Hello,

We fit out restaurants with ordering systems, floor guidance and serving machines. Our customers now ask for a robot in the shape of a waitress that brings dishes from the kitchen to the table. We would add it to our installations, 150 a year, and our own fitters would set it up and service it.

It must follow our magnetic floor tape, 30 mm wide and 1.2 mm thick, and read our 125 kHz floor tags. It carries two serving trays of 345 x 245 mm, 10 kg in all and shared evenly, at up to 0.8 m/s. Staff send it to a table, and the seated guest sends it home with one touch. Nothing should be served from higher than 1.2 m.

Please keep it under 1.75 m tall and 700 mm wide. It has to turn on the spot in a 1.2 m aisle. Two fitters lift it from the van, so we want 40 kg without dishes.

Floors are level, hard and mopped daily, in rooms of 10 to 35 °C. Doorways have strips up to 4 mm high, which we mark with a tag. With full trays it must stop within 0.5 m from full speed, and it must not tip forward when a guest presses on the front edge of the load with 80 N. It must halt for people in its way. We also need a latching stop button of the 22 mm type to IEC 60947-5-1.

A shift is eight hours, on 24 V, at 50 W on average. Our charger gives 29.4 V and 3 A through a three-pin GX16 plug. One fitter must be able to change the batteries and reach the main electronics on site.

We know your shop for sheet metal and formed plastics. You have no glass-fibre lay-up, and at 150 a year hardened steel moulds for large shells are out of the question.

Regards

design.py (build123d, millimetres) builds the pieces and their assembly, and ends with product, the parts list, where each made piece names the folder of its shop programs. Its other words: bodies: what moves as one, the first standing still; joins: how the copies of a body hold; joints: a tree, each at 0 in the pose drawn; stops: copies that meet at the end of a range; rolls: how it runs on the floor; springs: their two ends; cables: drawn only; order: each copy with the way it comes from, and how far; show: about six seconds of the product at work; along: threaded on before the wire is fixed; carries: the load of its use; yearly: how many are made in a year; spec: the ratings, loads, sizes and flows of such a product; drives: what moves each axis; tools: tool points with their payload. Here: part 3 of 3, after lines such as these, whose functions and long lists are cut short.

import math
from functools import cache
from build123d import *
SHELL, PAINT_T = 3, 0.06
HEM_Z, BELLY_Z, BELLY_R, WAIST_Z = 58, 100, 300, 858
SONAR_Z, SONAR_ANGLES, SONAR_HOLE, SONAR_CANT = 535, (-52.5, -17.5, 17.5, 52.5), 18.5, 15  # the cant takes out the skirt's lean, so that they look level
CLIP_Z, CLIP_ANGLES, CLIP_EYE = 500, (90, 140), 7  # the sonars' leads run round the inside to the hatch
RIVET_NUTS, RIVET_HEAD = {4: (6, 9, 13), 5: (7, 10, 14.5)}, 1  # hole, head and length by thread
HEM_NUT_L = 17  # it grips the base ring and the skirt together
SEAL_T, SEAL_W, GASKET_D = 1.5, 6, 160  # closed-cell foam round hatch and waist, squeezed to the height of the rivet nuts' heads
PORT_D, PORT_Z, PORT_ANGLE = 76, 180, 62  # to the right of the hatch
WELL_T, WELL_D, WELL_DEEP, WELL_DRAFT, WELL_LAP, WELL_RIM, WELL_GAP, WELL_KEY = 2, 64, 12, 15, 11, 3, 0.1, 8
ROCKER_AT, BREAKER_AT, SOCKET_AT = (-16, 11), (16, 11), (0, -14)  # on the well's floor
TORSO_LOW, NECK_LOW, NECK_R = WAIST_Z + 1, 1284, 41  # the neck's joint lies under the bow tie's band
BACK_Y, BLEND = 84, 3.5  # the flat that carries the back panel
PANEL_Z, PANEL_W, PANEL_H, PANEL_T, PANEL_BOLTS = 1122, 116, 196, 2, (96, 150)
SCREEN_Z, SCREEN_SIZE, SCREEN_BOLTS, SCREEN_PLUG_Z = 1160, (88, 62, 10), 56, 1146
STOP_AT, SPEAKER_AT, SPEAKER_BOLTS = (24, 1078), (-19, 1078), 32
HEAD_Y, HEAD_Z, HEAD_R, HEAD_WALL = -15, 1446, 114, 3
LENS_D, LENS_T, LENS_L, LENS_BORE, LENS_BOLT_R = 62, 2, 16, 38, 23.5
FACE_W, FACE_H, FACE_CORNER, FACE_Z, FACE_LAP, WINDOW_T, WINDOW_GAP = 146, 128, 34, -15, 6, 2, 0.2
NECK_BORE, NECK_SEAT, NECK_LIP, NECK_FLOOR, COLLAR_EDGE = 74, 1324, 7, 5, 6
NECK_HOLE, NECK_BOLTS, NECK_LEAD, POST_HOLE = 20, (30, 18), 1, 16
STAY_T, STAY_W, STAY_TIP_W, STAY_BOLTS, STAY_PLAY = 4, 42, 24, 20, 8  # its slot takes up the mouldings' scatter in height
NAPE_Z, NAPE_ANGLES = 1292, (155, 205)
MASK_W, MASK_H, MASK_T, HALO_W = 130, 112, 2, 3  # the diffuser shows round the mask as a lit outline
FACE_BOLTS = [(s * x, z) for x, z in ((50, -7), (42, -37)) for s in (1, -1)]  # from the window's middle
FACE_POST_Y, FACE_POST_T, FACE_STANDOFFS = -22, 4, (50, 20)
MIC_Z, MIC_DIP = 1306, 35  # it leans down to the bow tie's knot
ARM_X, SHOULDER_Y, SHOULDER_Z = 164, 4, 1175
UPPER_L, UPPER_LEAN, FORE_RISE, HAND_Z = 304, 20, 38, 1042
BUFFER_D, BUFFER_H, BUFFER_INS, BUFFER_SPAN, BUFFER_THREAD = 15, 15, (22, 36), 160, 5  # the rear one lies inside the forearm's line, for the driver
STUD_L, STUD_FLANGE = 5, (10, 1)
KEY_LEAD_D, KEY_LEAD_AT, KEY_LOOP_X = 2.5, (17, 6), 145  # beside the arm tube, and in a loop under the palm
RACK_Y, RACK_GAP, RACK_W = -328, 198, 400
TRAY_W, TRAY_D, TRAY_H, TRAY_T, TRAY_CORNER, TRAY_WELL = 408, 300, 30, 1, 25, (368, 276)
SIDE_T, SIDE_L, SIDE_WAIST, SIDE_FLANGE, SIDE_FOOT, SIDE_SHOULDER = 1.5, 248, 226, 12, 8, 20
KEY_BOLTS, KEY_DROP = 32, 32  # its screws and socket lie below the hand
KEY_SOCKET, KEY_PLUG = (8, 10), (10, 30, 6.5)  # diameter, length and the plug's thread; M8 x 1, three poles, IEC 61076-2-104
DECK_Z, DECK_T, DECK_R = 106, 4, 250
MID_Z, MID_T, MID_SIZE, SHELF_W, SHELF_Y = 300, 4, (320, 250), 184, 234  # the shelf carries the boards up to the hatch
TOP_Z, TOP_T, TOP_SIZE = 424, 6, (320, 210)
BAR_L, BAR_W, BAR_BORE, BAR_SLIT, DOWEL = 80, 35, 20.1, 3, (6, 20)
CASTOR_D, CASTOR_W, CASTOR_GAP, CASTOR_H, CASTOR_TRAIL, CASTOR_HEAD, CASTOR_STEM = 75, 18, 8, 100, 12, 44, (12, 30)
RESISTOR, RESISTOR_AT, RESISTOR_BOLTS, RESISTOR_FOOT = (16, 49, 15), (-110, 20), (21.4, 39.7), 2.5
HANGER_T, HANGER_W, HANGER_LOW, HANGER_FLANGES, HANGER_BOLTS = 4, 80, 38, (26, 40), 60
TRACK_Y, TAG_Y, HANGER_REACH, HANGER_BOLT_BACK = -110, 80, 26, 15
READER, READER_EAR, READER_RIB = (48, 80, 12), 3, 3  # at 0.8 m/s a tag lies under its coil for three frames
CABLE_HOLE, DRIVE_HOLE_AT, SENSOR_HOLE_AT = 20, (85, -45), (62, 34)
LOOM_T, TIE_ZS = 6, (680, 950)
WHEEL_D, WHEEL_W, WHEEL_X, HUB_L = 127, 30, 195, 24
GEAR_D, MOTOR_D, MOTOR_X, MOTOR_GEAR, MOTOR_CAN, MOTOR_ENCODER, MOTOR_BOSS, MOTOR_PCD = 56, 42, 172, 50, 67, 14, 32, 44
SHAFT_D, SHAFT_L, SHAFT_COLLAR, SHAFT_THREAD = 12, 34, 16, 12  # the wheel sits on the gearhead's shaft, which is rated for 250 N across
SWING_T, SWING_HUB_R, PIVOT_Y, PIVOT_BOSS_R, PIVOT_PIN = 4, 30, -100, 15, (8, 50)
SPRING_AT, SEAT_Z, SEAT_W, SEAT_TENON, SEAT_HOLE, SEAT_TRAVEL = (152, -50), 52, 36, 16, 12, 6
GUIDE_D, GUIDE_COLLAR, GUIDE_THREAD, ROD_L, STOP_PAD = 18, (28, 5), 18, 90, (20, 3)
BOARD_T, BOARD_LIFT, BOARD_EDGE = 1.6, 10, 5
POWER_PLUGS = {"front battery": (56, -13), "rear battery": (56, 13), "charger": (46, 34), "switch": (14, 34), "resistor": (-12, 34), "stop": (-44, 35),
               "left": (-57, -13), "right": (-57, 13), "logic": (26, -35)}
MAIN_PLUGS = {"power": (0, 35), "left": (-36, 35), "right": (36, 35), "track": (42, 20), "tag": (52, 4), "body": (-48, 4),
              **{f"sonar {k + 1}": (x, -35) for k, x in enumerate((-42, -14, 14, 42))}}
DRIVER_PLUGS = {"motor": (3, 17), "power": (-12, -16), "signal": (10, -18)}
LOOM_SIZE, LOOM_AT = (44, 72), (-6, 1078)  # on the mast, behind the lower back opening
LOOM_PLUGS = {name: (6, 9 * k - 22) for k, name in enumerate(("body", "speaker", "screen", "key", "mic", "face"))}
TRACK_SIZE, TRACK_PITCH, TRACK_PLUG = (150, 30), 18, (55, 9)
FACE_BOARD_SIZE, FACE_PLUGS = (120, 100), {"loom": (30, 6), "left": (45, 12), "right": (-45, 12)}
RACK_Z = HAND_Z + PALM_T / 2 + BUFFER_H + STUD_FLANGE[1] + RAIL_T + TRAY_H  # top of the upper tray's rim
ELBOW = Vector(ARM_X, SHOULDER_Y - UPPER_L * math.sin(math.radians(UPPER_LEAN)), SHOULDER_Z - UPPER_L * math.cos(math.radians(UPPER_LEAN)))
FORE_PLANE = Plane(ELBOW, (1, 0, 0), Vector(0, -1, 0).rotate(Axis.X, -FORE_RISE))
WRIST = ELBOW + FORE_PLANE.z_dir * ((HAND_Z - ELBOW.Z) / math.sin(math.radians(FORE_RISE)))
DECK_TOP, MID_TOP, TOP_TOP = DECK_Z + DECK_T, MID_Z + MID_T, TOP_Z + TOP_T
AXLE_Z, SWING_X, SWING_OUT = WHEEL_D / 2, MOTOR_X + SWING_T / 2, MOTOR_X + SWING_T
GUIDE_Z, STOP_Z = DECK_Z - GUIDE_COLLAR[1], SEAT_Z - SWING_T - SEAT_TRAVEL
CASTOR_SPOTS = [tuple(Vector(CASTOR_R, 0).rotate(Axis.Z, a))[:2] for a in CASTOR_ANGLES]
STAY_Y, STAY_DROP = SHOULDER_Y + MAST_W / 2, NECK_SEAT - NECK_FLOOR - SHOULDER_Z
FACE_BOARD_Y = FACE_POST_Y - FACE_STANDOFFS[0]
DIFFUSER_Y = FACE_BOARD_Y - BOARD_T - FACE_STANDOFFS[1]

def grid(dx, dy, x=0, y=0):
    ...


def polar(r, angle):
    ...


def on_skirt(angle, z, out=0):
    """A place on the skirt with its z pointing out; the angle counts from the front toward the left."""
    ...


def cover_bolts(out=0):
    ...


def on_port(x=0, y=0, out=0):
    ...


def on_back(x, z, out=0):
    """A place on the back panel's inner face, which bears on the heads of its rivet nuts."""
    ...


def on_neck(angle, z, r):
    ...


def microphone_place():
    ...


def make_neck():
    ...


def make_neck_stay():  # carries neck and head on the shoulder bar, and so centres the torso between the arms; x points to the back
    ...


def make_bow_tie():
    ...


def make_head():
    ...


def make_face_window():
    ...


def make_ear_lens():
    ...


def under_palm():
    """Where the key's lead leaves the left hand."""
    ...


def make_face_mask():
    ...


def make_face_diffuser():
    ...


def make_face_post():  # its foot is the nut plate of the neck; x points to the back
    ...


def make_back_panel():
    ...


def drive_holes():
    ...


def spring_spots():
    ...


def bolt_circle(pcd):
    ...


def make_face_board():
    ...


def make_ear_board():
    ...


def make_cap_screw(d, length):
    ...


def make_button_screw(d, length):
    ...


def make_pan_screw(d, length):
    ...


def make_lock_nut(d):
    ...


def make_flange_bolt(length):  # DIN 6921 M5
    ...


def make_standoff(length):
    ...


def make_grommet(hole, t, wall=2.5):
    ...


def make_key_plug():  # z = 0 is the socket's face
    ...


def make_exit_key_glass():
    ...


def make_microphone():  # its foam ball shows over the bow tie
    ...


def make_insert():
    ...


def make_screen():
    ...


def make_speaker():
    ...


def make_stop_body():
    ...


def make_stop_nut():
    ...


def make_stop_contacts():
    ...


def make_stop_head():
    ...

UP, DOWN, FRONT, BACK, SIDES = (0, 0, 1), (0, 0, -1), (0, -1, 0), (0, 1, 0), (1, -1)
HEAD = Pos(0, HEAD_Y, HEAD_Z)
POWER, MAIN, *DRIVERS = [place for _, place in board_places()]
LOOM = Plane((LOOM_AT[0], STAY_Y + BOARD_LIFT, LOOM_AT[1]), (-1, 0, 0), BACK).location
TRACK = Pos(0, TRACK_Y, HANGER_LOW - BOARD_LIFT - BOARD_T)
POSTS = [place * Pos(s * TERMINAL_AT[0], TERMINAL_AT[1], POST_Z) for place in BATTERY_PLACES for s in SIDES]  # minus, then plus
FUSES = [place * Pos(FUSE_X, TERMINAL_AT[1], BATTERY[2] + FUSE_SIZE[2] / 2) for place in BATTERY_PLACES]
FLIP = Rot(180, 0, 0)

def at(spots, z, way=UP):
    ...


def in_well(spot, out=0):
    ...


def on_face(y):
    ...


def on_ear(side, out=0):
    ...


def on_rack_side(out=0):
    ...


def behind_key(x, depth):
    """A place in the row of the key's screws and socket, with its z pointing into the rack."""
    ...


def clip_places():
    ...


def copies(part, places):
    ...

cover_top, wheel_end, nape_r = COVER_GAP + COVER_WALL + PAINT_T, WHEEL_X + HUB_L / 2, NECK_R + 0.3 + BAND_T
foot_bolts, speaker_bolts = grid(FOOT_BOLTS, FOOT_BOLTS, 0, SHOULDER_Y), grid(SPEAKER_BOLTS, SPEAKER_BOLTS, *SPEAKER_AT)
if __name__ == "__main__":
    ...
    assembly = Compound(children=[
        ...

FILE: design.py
        on_rack_side() * make_exit_key_glass(),  # Return key glass-1
        *copies(make_button_screw(3, 6), [behind_key(s * KEY_BOLTS / 2, SIDE_T) for s in SIDES]),  # Key screw
        behind_key(0, KEY_SOCKET[1]) * make_key_plug(),  # Key plug-1
        on_back(0, PANEL_Z) * make_back_panel(),  # Back panel-1
        *copies(make_button_screw(4, 16), [on_back(x, z, PANEL_T) for x, z in grid(*PANEL_BOLTS, 0, PANEL_Z)]),  # Panel screw
        on_back(0, SCREEN_Z, PANEL_T) * make_screen(),  # Touch screen-1
        *copies(make_pan_screw(3, 6), [on_back(s * SCREEN_BOLTS / 2, SCREEN_Z) * FLIP for s in SIDES]),  # Screen screw
        on_back(*SPEAKER_AT) * make_speaker(),  # Loudspeaker-1
        *copies(make_button_screw(3, 8), [on_back(x, z, PANEL_T) for x, z in speaker_bolts]),  # Speaker screw
        *copies(make_lock_nut(3), [on_back(x, z, -2) * FLIP for x, z in speaker_bolts]),  # Speaker nut
        on_back(*STOP_AT, PANEL_T) * make_stop_body(),  # Emergency stop-1
        on_back(*STOP_AT, PANEL_T) * make_stop_head(),  # Emergency stop head-1
        on_back(*STOP_AT, PANEL_T) * make_stop_nut(),  # Emergency stop nut-1
        on_back(*STOP_AT, PANEL_T) * make_stop_contacts(),  # Emergency stop contacts-1
        Pos() * make_neck(),  # Neck-1
        Pos() * make_bow_tie(),  # Bow tie-1
        microphone_place() * make_microphone(),  # Microphone-1
        *copies(make_insert(), [on_neck(a, NAPE_Z, NECK_R) for a in NAPE_ANGLES]),  # Nape insert
        *copies(make_pan_screw(3, 6), [on_neck(a, NAPE_Z, nape_r) for a in NAPE_ANGLES]),  # Nape screw
        HEAD * make_head(),  # Head-1
        Pos(0, 0, NECK_SEAT + HEAD_WALL) * Rot(0, 0, 90) * make_face_post(),  # Face post-1
        Pos(0, 0, NECK_SEAT + HEAD_WALL + FACE_POST_T) * make_grommet(POST_HOLE, FACE_POST_T),  # Neck grommet-1
        Location((0, 0, NECK_SEAT - NECK_FLOOR), 90) * make_neck_stay(),  # Neck stay-1
        Pos(0, 0, NECK_SEAT - NECK_FLOOR - STAY_T) * FLIP * make_grommet(POST_HOLE, STAY_T),  # Neck grommet-2
        *copies(make_cap_screw(4, 16), at(grid(*NECK_BOLTS), NECK_SEAT - NECK_FLOOR - STAY_T, DOWN)),  # Neck screw
        *copies(make_flange_bolt(12), [Plane((0, STAY_Y + STAY_T, SHOULDER_Z + s * STAY_BOLTS / 2), z_dir=BACK).location for s in SIDES]),  # Stay screw
        *copies(make_standoff(FACE_STANDOFFS[0]), [on_face(FACE_POST_Y) * Pos(x, z) for x, z in FACE_BOLTS]),  # Long face standoff
        on_face(FACE_BOARD_Y) * make_face_board(),  # Face board-1
        *copies(make_standoff(FACE_STANDOFFS[1]), [on_face(FACE_BOARD_Y - BOARD_T) * Pos(x, z) for x, z in FACE_BOLTS]),  # Short face standoff
        on_face(DIFFUSER_Y) * make_face_diffuser(),  # Face diffuser-1
        on_face(DIFFUSER_Y - MASK_T) * make_face_mask(),  # Face mask-1
        *copies(make_button_screw(3, 8), [on_face(DIFFUSER_Y - 2 * MASK_T) * Pos(x, z) for x, z in FACE_BOLTS]),  # Mask screw
        HEAD * make_face_window(),  # Face window-1
        *copies(make_ear_lens(), map(on_ear, SIDES)),  # Ear lens
        *copies(make_ear_board(), [on_ear(s, LENS_T - LENS_L - BOARD_T) for s in SIDES]),  # Ear board
        *copies(make_pan_screw(3, 8), [on_ear(s, LENS_T - LENS_L - BOARD_T) * Pos(k * LENS_BOLT_R, 0) * FLIP for s in SIDES for k in SIDES]),  # Ear screw
    ])


# Product

WHITE, NAVY, STEEL, ALUMINIUM, SHEET_ALUMINIUM, STAINLESS = "white paint", "#141058 paint", "mild steel S235", "aluminium 6061-T6", "aluminium 5052-H32", "stainless steel 304"
STRONG_STEEL = "structural steel S355"

MADE = {
    ("PVC", WHITE): ["Skirt", "Head"],
    ("PVC", NAVY): ["Torso"],
    ("ABS", WHITE): ["Base ring", "Service cover", "Neck", "Left arm outer", "Left arm inner", "Right arm outer", "Right arm inner"],
    ("ABS", "white plastic"): ["Arm spine", "Hand spine"],
    ("PA12", "#1c1c8c paint"): ["Bow tie"],
    ("PA12", WHITE): ["Switch well"],
    ("PA12", "grey plastic"): ["Track shield", "Reader bracket"],
    ("acrylic", "clear blue"): ["Face window"],
    ("acrylic", "#1a14c8 plastic"): ["Face mask"],
    ("acrylic", "white plastic"): ["Face diffuser"],
    ("acrylic", "#ffb090 plastic"): ["Ear lens"],
    (STAINLESS, "stainless steel"): ["Upper tray", "Lower tray", "Rack side", "Key side", "Tray rail"],
    (STEEL, "black paint"): ["Bottom deck", "Mast foot", "Mast", "Shoulder bar", "Battery tray", "Battery stop"],
    (STEEL, "zinc steel"): ["Hem bracket", "Castor spacer", "Pivot bracket", "Spring seat", "Pivot sleeve", "Left arm tube", "Right arm tube", "Face post", "Neck stay"],
    (STRONG_STEEL, "zinc steel"): ["Swing arm", "Palm plate"],
    ("spring steel", "blackened steel"): ["Spring"],
    (ALUMINIUM, "aluminium"): ["Middle deck", "Top deck", "Lower pillar", "Upper pillar", "Spring guide"],
    (SHEET_ALUMINIUM, "aluminium"): ["Sensor hanger"],
    (SHEET_ALUMINIUM, NAVY): ["Back panel"],
    ("rubber", "black rubber"): ["Stop pad", "Battery pad"],
    ("foam", "black rubber"): ["Waist gasket"],
    ("FR4", "green plastic"): ["Power board", "Main board", "Driver board", "Loom board", "Track board", "Face board", "Ear board"],
}
STANDARD = {
    "ISO4762 M3x8": ["Resistor screw"], "ISO4762 M4x8": ["Hanger screw", "Hem bracket screw", "Pivot bracket screw", "Battery stop screw"],
    "ISO4762 M4x16": ["Neck screw"], "ISO4762 M5x12": ["Wheel screw", "Motor screw"], "ISO4762 M5x25": ["Hem screw"],
    "ISO4762 M6x16": ["Pillar screw"], f"ISO4762 M6x{BAR_W}": ["Shoulder screw"], "ISO4762 M8x25": ["Mast screw"], f"ISO4017 M8x{ROD_L}": ["Spring rod"],
    "ISO7045 M3x6": ["Board screw", "Screen screw", "Nape screw"], "ISO7045 M3x8": ["Sensor screw", "Ear screw"], "ISO7045 M3x10": ["Shield screw"],
    "ISO7380 M3x6": ["Key screw"], "ISO7380 M3x8": ["Speaker screw", "Mask screw"], "ISO7380 M4x6": ["Battery tray screw"], "ISO7380 M4x8": ["Rack screw"],
    "ISO7380 M4x16": ["Cover screw", "Panel screw"], "INSERT M3x4": ["Nape insert", "Reader insert"], f"ISO2338 {DOWEL[0]}x{DOWEL[1]}": ["Shoulder dowel"],
    "ISO10511 M3": ["Speaker nut"], "ISO7040 M6": ["Pivot nut"], "ISO7040 M8": ["Rod nut", "Mast nut"], "ISO7040 M12": ["Castor nut"],
    "ISO7089 M6": ["Pivot washer"], "ISO7089 M8": ["Stop washer", "Mast washer"],
}
GEARMOTOR = "planetary gear motor, 56 mm head on a 42 mm motor, 24 V 25 W, 20:1, 150 rpm, 1.5 N m, stall 6.5 N m, keyed shaft 12 in two ball bearings, 250 N radial, Hall encoder"
WHEEL, CASTOR = "drive wheel 127 x 30, keyed bore 12, polyurethane tread", "twin-wheel swivel castor for guided vehicles, stem M12 x 30, 75 x 18 crowned polyurethane treads of 92 Shore A, trail 12, 80 kg"
ROCKER, STOP_BUTTON = "round rocker switch, hole 20, two poles, on-off, 10 A 250 V", "emergency stop button 22 mm, 40 mm head, twist release, 1 NC"
TOUCH_KEY, STRAP = "lit capacitive exit button 50 x 75, surface box, 5 V 0.1 W", "webbing lashing strap 25 x 1000 with cam buckle, 250 kg"


def thread(male, d, pitch, start, end, x=0, y=0):
    return {"male": male, "d": d, "pitch": pitch, "from": [x, y, start], "to": [x, y, end]}


def unit(name, material, finish, grams, *threads, **more):
    return {"bought": name, "material": material, "finish": finish, "grams": grams, **({"threads": list(threads)} if threads else {}), **more}


def flange_bolt(length, grams):
    return unit(f"hex flange bolt M5 x {length}, class 8.8, zinc plated, DIN 6921", "steel, class 8.8", "zinc steel", grams, thread(True, 5, 0.8, -1.6, -length))


def standoff(length):
    return unit(f"male-female hexagon standoff M3 x {length} + 6, 5.5 across flats, brass", "brass", "brass", round(0.22 * length, 1), thread(True, 3, 0.5, -0.75, -6), thread(False, 3, 0.5, length, length - 6))


UNITS = {
    "Gearmotor": unit(GEARMOTOR, "steel", "zinc steel", 1050, *[thread(False, 5, 0.8, 0, -10, x, y) for x, y in bolt_circle(MOTOR_PCD)]),
    "Gearmotor shaft": unit(GEARMOTOR, "steel", "steel", 75, thread(False, 5, 0.8, SHAFT_L, SHAFT_L - SHAFT_THREAD)),
    "Wheel hub": unit(WHEEL, "aluminium", "aluminium", 300),
    "Wheel tyre": unit(WHEEL, "polyurethane", "dark grey rubber", 125),
    "Wheel washer": unit("thick washer DIN 7349 M5, 15 x 2, zinc steel", "mild steel", "zinc steel", 2.4),
    "Parallel key": unit("parallel key DIN6885 A 4 x 4 x 16, steel C45", "steel C45", "steel", 1.9),
    "Pivot bush": unit("flanged plain bush 8 x 10 x 10, flange 15, plastic", "filled pa6 with solid lubricant", "dark grey plastic", 0.55),
    "Pivot screw": unit("shoulder screw 8 x 50, M6, ISO 7379, 12.9", "alloy steel 12.9", "blackened steel", 27, thread(True, 6, 1, -2.6, -11)),
    "Castor head": unit(CASTOR, "steel", "zinc steel", 75, thread(True, CASTOR_STEM[0], 1.75, 0, CASTOR_STEM[1])),
    "Castor fork": unit(CASTOR, "steel", "zinc steel", 190),
    "Castor wheel": unit(CASTOR, "polyurethane", "grey rubber", 75),
    "Battery": unit("sealed lead-acid battery 12 V 22 Ah, 181 x 77 x 167", "ABS", "black plastic", 6000),
    "Terminal boot": unit("battery terminal boot for an M5 post", "rubber", "black rubber", 1, flexible=True),
    "Battery fuse": unit("in-line holder with a mini blade fuse 15 A 32 V", "PVC", "black plastic", 8),
    "Battery strap": unit(STRAP, "fabric", "black fabric", 18), "Strap buckle": unit(STRAP, "zinc", "zinc steel", 37),
    "Brake resistor": unit("wirewound brake resistor 2.2 ohm, aluminium housing, rated to 50 W on a plate", "aluminium", "#c8a040 paint", 32),
    "Tag reader": unit("RFID floor tag reader 125 kHz, range 80, serial, 5 V 0.3 W", "ABS", "black plastic", 60),
    "Sonar": unit("ultrasonic range sensor M18 in a 15 degree bezel, 40 kHz, 60 degree beam, 0.2 to 3 m, 5 V 0.1 W", "PBT", "black plastic", 18, thread(True, 18, 1, 0, -26)),
    "Sonar nut": unit("thin panel nut M18x1, hexagon 24, 4 thick, nylon", "PA6", "black plastic", 1.1, thread(False, 18, 1, 0, 4)),
    "Power switch": unit(ROCKER, "PA6", "black plastic", 5),
    "Power switch rocker": unit(ROCKER, "PA6", "black plastic", 1),
    "Circuit breaker": unit("thermal circuit breaker 8 A 32 V, push to reset, M11 bush", "PA6", "black plastic", 16, thread(True, 11, 1, 0, 9)),
    "Breaker nut": unit("thin panel nut M11x1, hexagon 14, 2 thick, brass", "brass", "nickel", 1.3, thread(False, 11, 1, 0, 2)),
    "Charging socket": unit("GX aviation connector, 16 mm panel socket, 3 pins, 125 V, 7 A", "zinc", "nickel", 11, thread(True, 16, 1, 0, 11.5)),
    "Socket nut": unit("thin panel nut M16x1, hexagon 19, 2.5 thick, brass", "brass", "nickel", 2.6, thread(False, 16, 1, 0, 2.5)),
    "Emergency stop": unit(STOP_BUTTON, "PA6", "black plastic", 14, thread(True, 22, 1.5, -0.5, -13)),
    "Emergency stop head": unit(STOP_BUTTON, "PA6", "red plastic", 14),
    "Emergency stop nut": unit(STOP_BUTTON, "PA6", "grey plastic", 4, thread(False, 22, 1.5, -2, -8)),
    "Emergency stop contacts": unit(STOP_BUTTON, "PA6", "grey plastic", 17),
    "Touch screen": unit("serial touch screen 3.5 inch in its case, 5 V 0.8 W", "ABS", "black plastic", 70, *[thread(False, 3, 0.5, 0, 6, s * SCREEN_BOLTS / 2) for s in SIDES]),
    "Loudspeaker": unit("loudspeaker 40 x 40, square frame, 8 ohm, 3 W", "steel", "black paint", 45),
    "Microphone": unit("electret microphone 6 mm with foam ball", "foam", "black rubber", 2),
    "Return key": unit(TOUCH_KEY, "zinc", "stainless steel", 110, thread(True, KEY_SOCKET[0], 1, 0, -KEY_SOCKET[1], 0, -KEY_DROP), *[thread(False, 3, 0.5, 0, 6, s * KEY_BOLTS / 2, -KEY_DROP) for s in SIDES]),
    "Key plug": unit("three-pole plug with a knurled ring M8x1, moulded on its lead, IP67", "polyurethane", "black plastic", 4, thread(False, KEY_SOCKET[0], 1, 0, -KEY_PLUG[2])),
    "Return key glass": unit(TOUCH_KEY, "acrylic", "black plastic", 8),
    "Rack buffer": unit("rubber buffer mount 15 x 15 M4, two tapped holes 5 deep", "rubber", "black rubber", 7, thread(False, 4, 0.7, 0, BUFFER_THREAD), thread(False, 4, 0.7, BUFFER_H, BUFFER_H - BUFFER_THREAD)),
    "Rack stud": unit("projection weld screw M4 x 4, flat head 10 x 1, stainless A2", STAINLESS, "stainless steel", 1, thread(True, 4, 0.7, STUD_FLANGE[1], STUD_L)),
    "Waist screw": flange_bolt(20, 5.4), "Stay screw": flange_bolt(12, 4.3),
    "Hem rivet nut": unit("blind rivet nut M5, flat head, sheet 5.5-8, steel", "zinc steel", "zinc steel", 2.5, thread(False, 5, 0.8, 5.5 - HEM_NUT_L, -HEM_NUT_L)),
    "Rivet nut": unit("blind rivet nut M5, flat head, sheet 2.5-5, steel", "zinc steel", "zinc steel", 2.2, thread(False, 5, 0.8, -9, -14.5)),
    "Small rivet nut": unit("blind rivet nut M4, flat head, sheet 2.5-4.5, steel", "zinc steel", "zinc steel", 1.5, thread(False, 4, 0.7, -8.5, -13)),
    "Hatch seal": unit(f"self-adhesive closed-cell EPDM foam tape {SEAL_W} x {SEAL_T}", "foam", "black rubber", 1.5, flexible=True),
    "Palm grommet": unit("push-in rubber strain relief grommet 10 x 2.5, panel to 2.5 mm", "rubber", "white rubber", 0.9, flexible=True),
    "Neck grommet": unit("push-in rubber grommet 16 x 11, panel to 4 mm", "rubber", "black rubber", 1.5, flexible=True),
    "Grommet": unit("push-in rubber grommet 20 x 15, panel to 4 mm", "rubber", "black rubber", 2.3, flexible=True),
    "Lead clip": unit("self-adhesive cable clip 16 x 12, nylon", "PA6", "white plastic", 0.6),
    "Cable tie": unit("cable tie 4.8 x 200, nylon, 220 N", "PA6", "black plastic", 1.2, flexible=True),
    "Board standoff": standoff(BOARD_LIFT), "Track standoff": standoff(BOARD_LIFT), "Long face standoff": standoff(FACE_STANDOFFS[0]), "Short face standoff": standoff(FACE_STANDOFFS[1]),
}
PIECES = {**{name: {"folder": name.lower().replace(" ", "_"), "material": material, "finish": finish} for (material, finish), names in MADE.items() for name in names},
          **{name: {"bought": size} for size, names in STANDARD.items() for name in names}, **UNITS}
PIECES["Head"]["inside"] = NAVY
for name in ("Rack screw", "Key screw"):
    PIECES[name].update(material=STAINLESS, finish="stainless steel")
HANDS = [(1, "left", 1), (2, "right", -1)]
COVER_NUTS, PANEL_NUTS = [f"Small rivet nut-{k}" for k in range(1, 7)], [f"Small rivet nut-{k}" for k in range(7, 11)]
CORNERS = list(enumerate(zip(("rear left", "rear right", "front right", "front left"), CASTOR_SPOTS), 1))


def some(name, count, batch=1):
    """The names of one batch of copies: some("Screw", 4, 2) is Screw-5 to Screw-8."""
    return [f"{name}-{k + 1}" for k in range(count * (batch - 1), count * batch)]


def each(k, *names):
    return [f"{name}-{k}" for name in names]


def put(names, way=None, travel=30):
    return {"put": [names] if isinstance(names, str) else names, **({"from": list(way), "travel": travel} if way else {})}


def built(name, steps, way, travel):
    return [{"group": name, "steps": steps}, put("@" + name, way, travel)]


def outward(place):
    return [round(c, 4) for c in Plane(place).z_dir]


def one_by_one(name, places, travel=30):
    return [put(f"{name}-{k}", outward(place), travel) for k, place in enumerate(places, 1)]


def drive_steps(k, hand, s):
    out, inward = (s, 0, 0), (-s, 0, 0)
    strut = built(f"{hand} spring rod", [put(f"Spring rod-{k}"), put(each(k, "Stop washer"), UP, 100), put(f"Stop pad-{k}", UP, 100)], DOWN, 100)
    return [*built(f"{hand} drive", [
        put(f"Swing arm-{k}"), put(f"Pivot sleeve-{k}", out, 40), put(f"Spring seat-{k}", inward), put(f"Pivot bush-{2 * k - 1}", out), put(f"Pivot bush-{2 * k}", inward),
        put(f"Spring-{k}", UP), put(f"Spring guide-{k}", UP, 60), *strut, put(each(k, "Gearmotor", "Gearmotor shaft"), inward, 45), put(some("Motor screw", 4, k), out),
        put(f"Parallel key-{k}", FRONT), put(each(k, "Wheel hub", "Wheel tyre"), out), put(f"Wheel washer-{k}", out), put(f"Wheel screw-{k}", out)], DOWN, 130),
        put(f"Pivot screw-{k}", out, 70), put(f"Pivot washer-{k}", inward, 15), put(f"Pivot nut-{k}", inward, 15), put(f"Rod nut-{k}", UP)]


def battery_steps(k):
    """Each battery is wired on the bench, and slides in with its fused lead and plug, as it does through the hatch in service."""
    return built(f"battery {k}", [put(f"Battery-{k}"), put([*some("Terminal boot", 2, k), f"Battery fuse-{k}"], UP)], BACK, 280 - 80 * k)


def arm_steps(k, hand, s):
    """The key's lead, with a plug at each end, is laid in the left arm before it is closed; its loop hangs from the palm."""
    out, name = (s, 0, 0), hand.capitalize()
    return [*built(f"{hand} arm", [
        put(f"{name} arm tube-1"), put(f"Palm plate-{k}", FRONT, 60), put(each(k, "Arm spine", "Hand spine"), out, 50), put(f"{name} arm inner-1", (-s, 0, 0), 170),
        put(f"{name} arm outer-1", out, 50), *[put("Palm grommet-1", outward(under_palm()))] * (s > 0)], out, 200), put(some("Shoulder screw", 2, k), BACK, 110)]


def ear_steps(k, hand, s):
    return built(f"{hand} ear", [put(f"Ear lens-{k}"), put(f"Ear board-{k}", (-s, 0, 0)), put(some("Ear screw", 2, k), (-s, 0, 0))], (s, 0, 0), 30)


# Screws in tapped metal go in with a medium-strength thread locker.
# The batteries are strapped while the frame is open. Their leads and those of the dress are plugged in through the hatch,
# and those of head, arm and back panel through the back opening. The neck stands on a feeler while its stay is bolted.
ORDER = [
    put("Bottom deck-1"), put(some("Grommet", 3), UP), put(some("Hem bracket", 4), DOWN), put(some("Hem bracket screw", 8), DOWN, 70),
    put(some("Pivot bracket", 2), DOWN), put(some("Pivot bracket screw", 8), DOWN, 60),
    put(some("Lower pillar", 4), UP), put(some("Pillar screw", 4), DOWN), put("Sensor hanger-1", DOWN),
    *built("reader bracket", [put("Reader bracket-1"), put(some("Reader insert", 2), DOWN)], DOWN, 30), put(some("Hanger screw", 4), DOWN),
    put(some("Track standoff", 2), DOWN), put(["Track board-1", "Tag reader-1"], DOWN), put("Track shield-1", DOWN), put(some("Shield screw", 2) + some("Sensor screw", 2), DOWN),
    *[step for hand in HANDS for step in drive_steps(*hand)],
    put(some("Castor spacer", 4), DOWN), *[put(each(k, "Castor head", "Castor fork") + some("Castor wheel", 2, k), DOWN, 40) for k, _ in CORNERS], put(some("Castor nut", 4), UP),
    put(["Battery tray-1", "Battery stop-1"], UP), put(some("Battery tray screw", 4) + some("Battery stop screw", 2), UP), put("Battery pad-1", UP),
    *battery_steps(1), *battery_steps(2), {"put": ["Battery strap-1"], "in_place": "threaded"}, put("Strap buckle-1", BACK),
    *built("middle deck", [
        put("Middle deck-1"), put(["Grommet-4", "Grommet-5"], UP), put(some("Upper pillar", 4), UP), put(some("Pillar screw", 4, 3), DOWN), put("Brake resistor-1", UP), put(some("Resistor screw", 2), UP),
        put(some("Board standoff", 18), UP), put(["Power board-1", "Main board-1", *some("Driver board", 2)], UP), put(some("Board screw", 18), UP)], UP, 30),
    put(some("Pillar screw", 4, 2), UP),
    *built("mast", [put("Mast foot-1"), put("Mast-1", UP), put("Shoulder bar-1", UP), put("Shoulder dowel-1", UP, 40), put("Top deck-1", DOWN), put(some("Mast screw", 4), UP), put(some("Mast washer", 4), DOWN),
                    put(some("Mast nut", 4), DOWN), put(some("Board standoff", 2, 10), BACK), put("Loom board-1", BACK), put(some("Board screw", 2, 10), BACK)], UP, 40),
    put(some("Pillar screw", 4, 4), UP), {"put": some("Cable tie", 2), "in_place": "tied"},
    *built("dress", [
        put("Skirt-1"), *one_by_one("Small rivet nut", cover_bolts()), *one_by_one("Sonar", [on_skirt(a, SONAR_Z) for a in SONAR_ANGLES]),
        *one_by_one("Sonar nut", [on_skirt(a, SONAR_Z) * FLIP for a in SONAR_ANGLES]), *one_by_one("Lead clip", clip_places()), put("Hatch seal-1", BACK), put("Waist gasket-1", UP),
        *built("switches", [put("Switch well-1"), put(["Power switch-1", "Power switch rocker-1"], outward(on_port()), 40), put(["Circuit breaker-1", "Charging socket-1"], outward(on_port() * FLIP)),
                            put(["Breaker nut-1", "Socket nut-1"], outward(on_port()))], outward(on_port()), 70),
        *built("torso", [put("Torso-1"), put(some("Rivet nut", 4), DOWN), put(PANEL_NUTS, BACK)], UP, 30),
        put(some("Waist screw", 4), DOWN), put("Base ring-1", DOWN), put(some("Hem rivet nut", 4), DOWN, 60)], UP, 1200),
    put(some("Hem screw", 4), DOWN, 45),
    *[step for hand in HANDS for step in arm_steps(*hand)],
    {"group": "rack", "steps": [
        put("Upper tray-1"), *[step for k, hand, _ in HANDS for step in built(f"{hand} rail", [put(f"Tray rail-{k}"), put(some("Rack stud", 2, k), DOWN)], DOWN, 30)],
        put(["Rack side-1", "Key side-1"], DOWN), put("Lower tray-1", DOWN), put(some("Rack buffer", 4), DOWN)]},
    {"put": ["@rack"], "path": [[0, 0, 14], [0, -300, 0]]}, put(some("Rack screw", 4), DOWN),
    put(["Return key-1", "Return key glass-1"], (1, 0, 0)), put(some("Key screw", 2), (-1, 0, 0), 100), put("Key plug-1", (-1, 0, 0), 15),
    *built("head", [
        {"group": "face post", "steps": [put("Face post-1"), put("Neck grommet-1", UP)]},
        put("Head-1"), {"put": ["@face post"], "path": [[0, 0, 52], [0, -160, 0]]}, put("Neck-1", DOWN),
        *built("neck stay", [put("Neck stay-1"), put("Neck grommet-2", DOWN)], DOWN, 50), put(some("Neck screw", 4), DOWN, 70),
        *one_by_one("Nape insert", [on_neck(a, NAPE_Z, NECK_R) for a in NAPE_ANGLES]), put("Microphone-1", outward(microphone_place()), 15), put("Bow tie-1", DOWN, 170),
        put(some("Long face standoff", 4), FRONT, 140), put("Face board-1", FRONT, 80), put(some("Short face standoff", 4), FRONT, 90),
        put("Face diffuser-1", FRONT, 60), put("Face mask-1", FRONT, 60), put(some("Mask screw", 4), FRONT, 60), *[step for hand in HANDS for step in ear_steps(*hand)], put("Face window-1", FRONT, 50)], UP, 180),
    put(some("Stay screw", 2), BACK, 90),
    *one_by_one("Nape screw", [on_neck(a, NAPE_Z, NECK_R) for a in NAPE_ANGLES]),
    *built("controls", [
        put("Back panel-1"), put("Touch screen-1", BACK), put(some("Screen screw", 2), FRONT), put("Loudspeaker-1", FRONT), put(some("Speaker screw", 4), BACK), put(some("Speaker nut", 4), FRONT),
        put(["Emergency stop-1", "Emergency stop head-1"], BACK, 55), put("Emergency stop nut-1", FRONT), put("Emergency stop contacts-1", FRONT)], BACK, 60),
    put(some("Panel screw", 4), BACK), put("Service cover-1", BACK, 50), *one_by_one("Cover screw", cover_bolts()),
]
JOINS = [
    *[[f"Swing arm-{k}", f"{name}-{k}", "weld"] for k in (1, 2) for name in ("Pivot sleeve", "Spring seat")],
    *[[bush, f"Pivot sleeve-{k}", "press"] for k in (1, 2) for bush in some("Pivot bush", 2, k)],  # sold oversize for an H7 bore, drawn as fitted
    *[[f"Stop pad-{k}", f"Spring rod-{k}", "press"] for k in (1, 2)], *[[boot, f"Battery-{k}", "press"] for k in (1, 2) for boot in some("Terminal boot", 2, k)],
    ["Mast foot-1", "Mast-1", "weld"], ["Mast-1", "Shoulder bar-1", "weld"], ["Shoulder dowel-1", "Shoulder bar-1", "press"],
    ["Battery pad-1", "Battery tray-1", "glue"], ["Power switch-1", "Switch well-1", "snap"], ["Palm grommet-1", "Left arm outer-1", "snap"],
    ["Switch well-1", "Skirt-1", "glue"],  # bedded all round in polyurethane sealant
    *[[seal, "Skirt-1", "glue"] for seal in each(1, "Hatch seal", "Waist gasket")],  # self-adhesive
    ["Battery strap-1", "Battery stop-1", "glue"],  # so that it stays threaded while the batteries are changed
    *[[tie, "Mast-1", "tie"] for tie in some("Cable tie", 2)], *[["Battery strap-1", battery, "tie"] for battery in some("Battery", 2)],
    *[[grommet, "Bottom deck-1" if k < 3 else "Middle deck-1", "snap"] for k, grommet in enumerate(some("Grommet", 5))],
    *[[nut, shell, "crimp"] for nut in some("Hem rivet nut", 4) for shell in ("Skirt-1", "Base ring-1")], *[[nut, "Skirt-1", "crimp"] for nut in COVER_NUTS],
    *[[nut, "Torso-1", "crimp"] for nut in some("Rivet nut", 4) + PANEL_NUTS], *[[clip, "Skirt-1", "glue"] for clip in some("Lead clip", 4)],
    *[[f"{hand.capitalize()} arm tube-1", f"Palm plate-{k}", "weld"] for k, hand, _ in HANDS], *[["Shoulder bar-1", f"{hand} arm tube-1", "clamp"] for hand in ("Left", "Right")],
    *[[f"{hand.capitalize()} arm {part}-1", spine_, "glue"] for k, hand, _ in HANDS for spine_ in each(k, "Arm spine", "Hand spine") for part in ("inner", "outer")],
    *[[f"{hand.capitalize()} arm tube-1", f"Arm spine-{k}", "glue"] for k, hand, _ in HANDS], *[[f"Palm plate-{k}", f"Hand spine-{k}", "glue"] for k in (1, 2)],
    *[[f"{hand} arm inner-1", f"{hand} arm outer-1", "glue"] for hand in ("Left", "Right")],
    *[[side, tray, "weld"] for side in each(1, "Rack side", "Key side") for tray in each(1, "Upper tray", "Lower tray")],
    *[[f"Tray rail-{k}", other, "weld"] for k in (1, 2) for other in ["Upper tray-1", *some("Rack stud", 2, k)]],
    *[[name, "Head-1", "glue"] for name in ["Face window-1", *some("Ear lens", 2)]],  # a bead of silicone, which is cut to reach the boards
    *[[insert, host, "press"] for name, host in (("Nape insert", "Neck-1"), ("Reader insert", "Reader bracket-1")) for insert in some(name, 2)],  # knurled and melted in
    ["Microphone-1", "Neck-1", "glue"], ["Neck grommet-1", "Face post-1", "snap"], ["Neck grommet-2", "Neck stay-1", "snap"],
]
BODIES, JOINTS, CASTOR_WHEELS = {"chassis": ["Bottom deck-1"]}, [], []
# A wheel rises or drops 10 mm; the foot or crest of a 1:12 slope takes 7. The robot is for level floors, and has no holding brake.
SWING_UP, SWING_DOWN = 5.95, -5.6
for k, hand, s in HANDS:
    BODIES[f"{hand} swing arm"] = [*each(k, "Swing arm", "Pivot sleeve", "Spring seat", "Gearmotor"), *some("Pivot bush", 2, k), *some("Motor screw", 4, k)]
    BODIES[f"{hand} wheel"] = each(k, "Gearmotor shaft", "Parallel key", "Wheel hub", "Wheel tyre", "Wheel washer", "Wheel screw")
    JOINTS += [{"name": f"{hand} suspension", "type": "hinge", "on": "chassis", "moves": f"{hand} swing arm", "at": [s * SWING_X, PIVOT_Y, AXLE_Z], "axis": [1, 0, 0], "range": [SWING_DOWN, SWING_UP]},
               {"name": f"{hand} wheel", "type": "hinge", "on": f"{hand} swing arm", "moves": f"{hand} wheel", "at": [s * WHEEL_X, 0, AXLE_Z], "axis": [1, 0, 0]}]
for k, (name, (x, y)) in CORNERS:
    BODIES[f"{name} fork"] = [f"Castor fork-{k}"]
    JOINTS += [{"name": f"{name} swivel", "type": "hinge", "on": "chassis", "moves": f"{name} fork", "at": [x, y, CASTOR_H], "axis": [0, 0, 1]}]
    for body, wheel in zip((f"{name} castor", f"{name} castor twin"), some("Castor wheel", 2, k)):
        BODIES[body] = [wheel]
        CASTOR_WHEELS += [[body, wheel]]
        JOINTS += [{"name": body, "type": "hinge", "on": f"{name} fork", "moves": body, "at": [x, y + CASTOR_TRAIL, CASTOR_D / 2], "axis": [1, 0, 0]}]
BODIES["stop button"], BODIES["rocker"] = ["Emergency stop head-1"], ["Power switch rocker-1"]
JOINTS += [{"name": "stop button", "type": "slide", "on": "chassis", "moves": "stop button", "at": [STOP_AT[0], BACK_Y + RIVET_HEAD + PANEL_T, STOP_AT[1]], "axis": list(FRONT), "range": [0, 5], "holds_by": each(1, "Emergency stop", "Emergency stop head")},
           {"name": "power switch", "type": "hinge", "on": "chassis", "moves": "rocker", "at": list(in_well(ROCKER_AT).position), "axis": [*polar(1, PORT_ANGLE), 0], "range": [0, 20], "holds_by": each(1, "Power switch", "Power switch rocker")}]


def lead(d, finish, *corners, ends_on="chassis"):
    """A cable laid through these corners, with bends of four diameters' radius."""
    points = [Vector(c) for c in corners]
    ways = [(b - a).normalized() for a, b in zip(points, points[1:])]
    stations = [(points[0], ways[0])]
    for corner, u, v in zip(points[1:], ways, ways[1:]):
        reach = max(4 * d * math.tan(math.radians(u.get_angle(v)) / 2), d)
        stations += [(corner - u * reach, u), (corner + v * reach, v)]
    stations.append((points[-1], ways[-1]))
    through = [["chassis", [round(c, 2) for c in point], [round(c, 3) for c in way]] for point, way in stations]
    for station in through[-3:]:
        station[0] = ends_on
    return {"d": d, "finish": finish, "through": through}


def plug(place, spot, rise):
    """A plug on a board, and the corner above it."""
    return [(place * Pos(*spot, BOARD_T + up)).position for up in (0, rise)]


def power(name, rise, shift=0):
    return plug(POWER * Pos(0, shift), POWER_PLUGS[name], rise)


def main(name, rise):
    return plug(MAIN, MAIN_PLUGS[name], rise)


def loom(name, rise):
    return plug(LOOM, LOOM_PLUGS[name], rise)


def behind(place, x, y, *depths):
    return [(place * Pos(x, y, -depth)).position for depth in depths]


def up_mast(x):
    """The way past the top deck's back edge and up the mast, under its ties."""
    return [(4 * x, TOP_SIZE[1] / 2 + 12, TOP_TOP + 30), (x, STAY_Y + LOOM_T / 2, TIE_ZS[0] - 60), (x, STAY_Y + LOOM_T / 2, TIE_ZS[1] + 25)]


def battery_leads(k, name):
    """The minus lead passes the fuse. Both run over the batteries and round the shelf's edge to one plug, so that a battery comes out wired."""
    for post, colour, shift in ((POSTS[2 * k].position, "black rubber", -2.5), (POSTS[2 * k + 1].position, "red rubber", 2.5)):
        socket_, above = power(name, 26, shift)
        z, high = FUSES[k].position.Z, MID_Z - 6 - 6.5 * k
        yield lead(3, colour, post, (post.X, post.Y, z), (above.X, post.Y, z), (above.X, SHELF_Y + 14, high), (above.X, SHELF_Y + 14, above.Z), above, socket_)


def drive_leads(k, hand, s):
    (x, y), motor_plug_x = drive_holes()[k - 1], s * (MOTOR_X - MOTOR_GEAR - MOTOR_CAN - MOTOR_ENCODER / 2)
    driver = lambda name, rise: plug(DRIVERS[k - 1], DRIVER_PLUGS[name], rise)
    over = driver("motor", 26)[1].Z
    return [lead(4, "red rubber", *power(hand, 30), *driver("power", 30)[::-1]), lead(3.5, "grey rubber", *main(hand, 44), *driver("signal", 44)[::-1]),
            lead(4.5, "black rubber", *driver("motor", 26), (x, y + 3, over), (x, y + 3, DECK_Z - 10), (x, y - 5, AXLE_Z - 5), (motor_plug_x, y - 5, AXLE_Z), (motor_plug_x, -MOTOR_D / 2 - 2, AXLE_Z), ends_on=f"{hand} swing arm")]


def sonar_lead(k, angle):
    side, lane = math.copysign(1, angle), 1.7 if abs(angle) > 30 else -1.7
    clips = [on_skirt(side * a, CLIP_Z + lane, -SHELL - CLIP_EYE) for a in CLIP_ANGLES[::-1]]
    way = [(clips[0] * Pos(side * 30, 0)).position, (clips[0] * Pos(-side * 30, 0)).position, (clips[1] * Pos(side * 30, 0)).position, (clips[1] * Pos(-side * 30, 0)).position]
    return lead(3, "grey rubber", *main(f"sonar {k}", 60), (side * 60, 200, CLIP_Z - 30 + lane), *way, on_skirt(angle + side * 14, CLIP_Z + lane, -30).position, *behind(on_skirt(angle, SONAR_Z), 0, 0, 55, 26))


def key_lead():
    beside, above = KEY_LEAD_AT
    wrist = WRIST + FORE_PLANE.z_dir * (above / math.sin(math.radians(FORE_RISE))) + (beside, 0, 0)
    socket_, palm = behind_key(0, KEY_SOCKET[1]).position, under_palm().position
    return lead(KEY_LEAD_D, "white rubber", *loom("key", 20), (20, 45, SHOULDER_Z - 50), (62, 34, SHOULDER_Z + 14), (112, SHOULDER_Y, SHOULDER_Z + 16), (ARM_X + beside, SHOULDER_Y, SHOULDER_Z + 2), ELBOW + (beside, 0, 0),
                wrist, *behind(under_palm(), 0, 0, wrist.Z - palm.Z, socket_.Z - palm.Z - KEY_LEAD_D), (KEY_LOOP_X, palm.Y, socket_.Z - KEY_LEAD_D), (KEY_LOOP_X, socket_.Y, socket_.Z), socket_)


def resistor_lead(end):
    tag = Vector(RESISTOR_AT[0], RESISTOR_AT[1] + end * (RESISTOR[1] / 2 + 11), MID_TOP + RESISTOR[2] / 2)
    socket_, above = plug(POWER * Pos(2 * end, 0), POWER_PLUGS["resistor"], 30 - 3 * end)
    return lead(2.5, "black rubber", tag, (tag.X, tag.Y, above.Z), above, socket_)


# Rails. Two 12 V 22 Ah batteries, each with a 15 A fuse in its minus lead and its own plug, are joined in series on the power board.
#   24 V goes from there through the 8 A breaker and both poles of the power switch.
#   24 V motor rail, 4.8 A, or 9.8 A boosted: two relays in series to the two driver boards. The stop button breaks both coils.
#   Each driver limits its motor to 2.4 A and reports the current; the main board stops when that jumps, as it does on meeting something.
#   Only at a door strip that a floor tag marks does it double the limit to 4.9 A, at a crawl and for two seconds.
#   The first relay to close charges the drivers through 47 ohm; the main board watches the rail rise, and doesn't drive if a contact sticks.
#   When they drop, stopped or switched off, the rail lies on the 2.2 ohm brake resistor: 60 N at 0.8 m/s, and a stop in 0.4 m.
#   That keeps it to 0.4 m/s on a 1:12 slope, and lets it be pushed at a slow walk.
#   5 V logic rail, 1 A: the power board's step-down converter to the main board, and from there to all below.
#   Charger, 29.4 V 3 A: the socket to the power board; its third pin tells the main board not to drive.
# Each motor and its encoder: a six-core cable to its driver board, which a signal cable ties to the main board. The drivers brake electrically.
# Track board, tag reader and four sonars: a cable each to the main board. One ten-core cable climbs the mast to the loom board.
# Touch screen, loudspeaker, microphone, return key and face board: a plugged cable each to the loom board, with slack to pull out of the back opening.
# Ear boards: a pair of wires each from the face board. Stop button: a two-core cable from its terminals to the power board.
BREAKER, ROCKER_BACK, BESIDE_SHELF = in_well(BREAKER_AT, -WELL_T), in_well(ROCKER_AT), -SHELF_W / 2 - 22
TRACK_WAY, TAG_WAY = (DRIVE_HOLE_AT[0] - 3, DRIVE_HOLE_AT[1] - 3), (DRIVE_HOLE_AT[0] + 3, DRIVE_HOLE_AT[1] - 3)
CABLES = [
    *battery_leads(0, "front battery"), *battery_leads(1, "rear battery"),
    lead(6.5, "black rubber", *behind(ROCKER_BACK, 0, 0, 22, 75), (BESIDE_SHELF - 20, 150, MID_Z - 20), (BESIDE_SHELF - 20, 170, MID_TOP + 52), *power("switch", 40)[::-1]),
    *[lead(2.5, "red rubber", *behind(BREAKER, 0, 6 * s, 36, 52), *behind(ROCKER_BACK, 4, 3.5 * s, 54, 22)) for s in SIDES],
    lead(5.5, "black rubber", *behind(in_well(SOCKET_AT), 0, 0, 14, 105), (BESIDE_SHELF - 20, 175, PORT_Z), (BESIDE_SHELF - 12, 205, MID_TOP + 46), *power("charger", 34)[::-1]),
    *map(resistor_lead, SIDES),
    lead(4, "grey rubber", *power("logic", 24), *main("power", 24)[::-1]),
    *[cable for hand in HANDS for cable in drive_leads(*hand)],
    lead(4, "grey rubber", *main("track", 56), (*TRACK_WAY, MID_TOP + 68), (*TRACK_WAY, 85), (70, -75, 68), *plug(TRACK, TRACK_PLUG, 34)[::-1]),
    lead(3, "grey rubber", *main("tag", 64), (*TAG_WAY, MID_TOP + 76), (*TAG_WAY, MID_Z - 40), (*SENSOR_HOLE_AT, DECK_TOP + 50), (*SENSOR_HOLE_AT, 90), (SENSOR_HOLE_AT[0], TAG_Y + 13, HANGER_LOW - 6), (READER[0] / 2, TAG_Y + 13, HANGER_LOW - 6)),
    *[sonar_lead(k, angle) for k, angle in enumerate(SONAR_ANGLES, 1)],
    lead(5.5, "grey rubber", *main("body", 60), *up_mast(-3), (-12, 58, TIE_ZS[1] + 65), *loom("body", 27)[::-1]),
    lead(4, "yellow rubber", *power("stop", 60), *up_mast(3), (STOP_AT[0] + 20, 10, STOP_AT[1] - 70), *behind(on_back(*STOP_AT, PANEL_T), 0, -50, 39), *behind(on_back(*STOP_AT, PANEL_T), 0, -15, 39)),
    lead(4, "grey rubber", *loom("speaker", 18), (-70, 40, SPEAKER_AT[1] - 35), (-70, 40, SPEAKER_AT[1] + 10), *behind(on_back(*SPEAKER_AT), 0, 0, 36, 20)),
    lead(3.5, "grey rubber", *loom("screen", 18), (-70, 35, LOOM_AT[1] + 25), (-50, 45, SCREEN_PLUG_Z), *behind(on_back(0, SCREEN_PLUG_Z), 0, 0, 30, 4)),
    *[lead(1.4, colour, *plug(LOOM * Pos(pin, 0), LOOM_PLUGS["mic"], 16 + pin), (pin - 65, 30, SHOULDER_Z - 30), (pin - 55, -5, SHOULDER_Z + 40), (pin, -5, NECK_LOW - 25), (pin, -14, MIC_Z + 5),
           *behind(microphone_place(), pin, 0, 12, 6)) for pin, colour in ((1, "red rubber"), (-1, "black rubber"))],
    lead(4, "grey rubber", *loom("face", 20), (-60, 40, SHOULDER_Z - 10), (-45, 5, SHOULDER_Z + 45), (0, 1, NECK_LOW - 20), (0, 1, HEAD_Z + FACE_Z + FACE_PLUGS["loom"][1]), *behind(on_face(FACE_BOARD_Y), *FACE_PLUGS["loom"], 35, 0)),
    key_lead(),
    *[lead(1.4, colour, *behind(on_face(FACE_BOARD_Y) * Pos(*FACE_PLUGS[hand]), pin, 0, 0, 30 - s * pin), *behind(on_ear(s), -s * pin, 0, 45 - s * pin, LENS_L - LENS_T + BOARD_T))
      for _, hand, s in HANDS for pin, colour in ((1, "red rubber"), (-1, "black rubber"))],
]
SWIVELS = [f"{name} swivel" for _, (name, _) in CORNERS]

product = {
    "name": "Waitress robot",
    "yearly": 150,
    "pieces": PIECES,
    "bodies": BODIES,
    "joins": JOINS,
    "joints": JOINTS,
    "stops": [{"joint": f"{hand} suspension", "at": end, "between": each(k, "Spring seat", stop)} for k, hand, _ in HANDS for end, stop in ((SWING_UP, "Spring guide"), (SWING_DOWN, "Stop pad"))],
    "springs": [{"copy": f"Spring-{k}", "from": ["chassis", [*spot, GUIDE_Z]], "to": [f"{hand} swing arm", [*spot, SEAT_Z]]} for (k, hand, _), spot in zip(HANDS, spring_spots())],
    "rolls": {"along": list(FRONT), "wheels": [*[[f"{hand} wheel", f"Wheel tyre-{k}"] for k, hand, _ in HANDS], *CASTOR_WHEELS]},
    "drives": [{"joint": f"{hand} wheel", "by": each(k, "Gearmotor", "Gearmotor shaft"), "rated": 1.5, "peak": 4.9, "speed": 900} for k, hand, _ in HANDS],  # 1 N m an ampere: the peak is the drivers' boosted limit, three quarters of stall
    "tools": [{"on": "Upper tray-1", "at": [0, RACK_Y, RACK_Z - TRAY_H + TRAY_T], "payload_kg": 10}],
    "carries": [{"on": [tray], "newtons": 50} for tray in each(1, "Upper tray", "Lower tray")],
    "cables": CABLES,
    "order": ORDER,
    "show": [{"light": True, "seconds": 0.5}, {"move": {"roll": 800}, "seconds": 2.5}, {"move": dict.fromkeys(SWIVELS, 180), "seconds": 1}, {"move": {"roll": 0}, "seconds": 2}],
    "spec": {"grams": 40000, "size": [2 * BELLY_R, None, HEAD_Z + HEAD_R], "volts": 24, "watts": 50, "run_hours": 8},
}
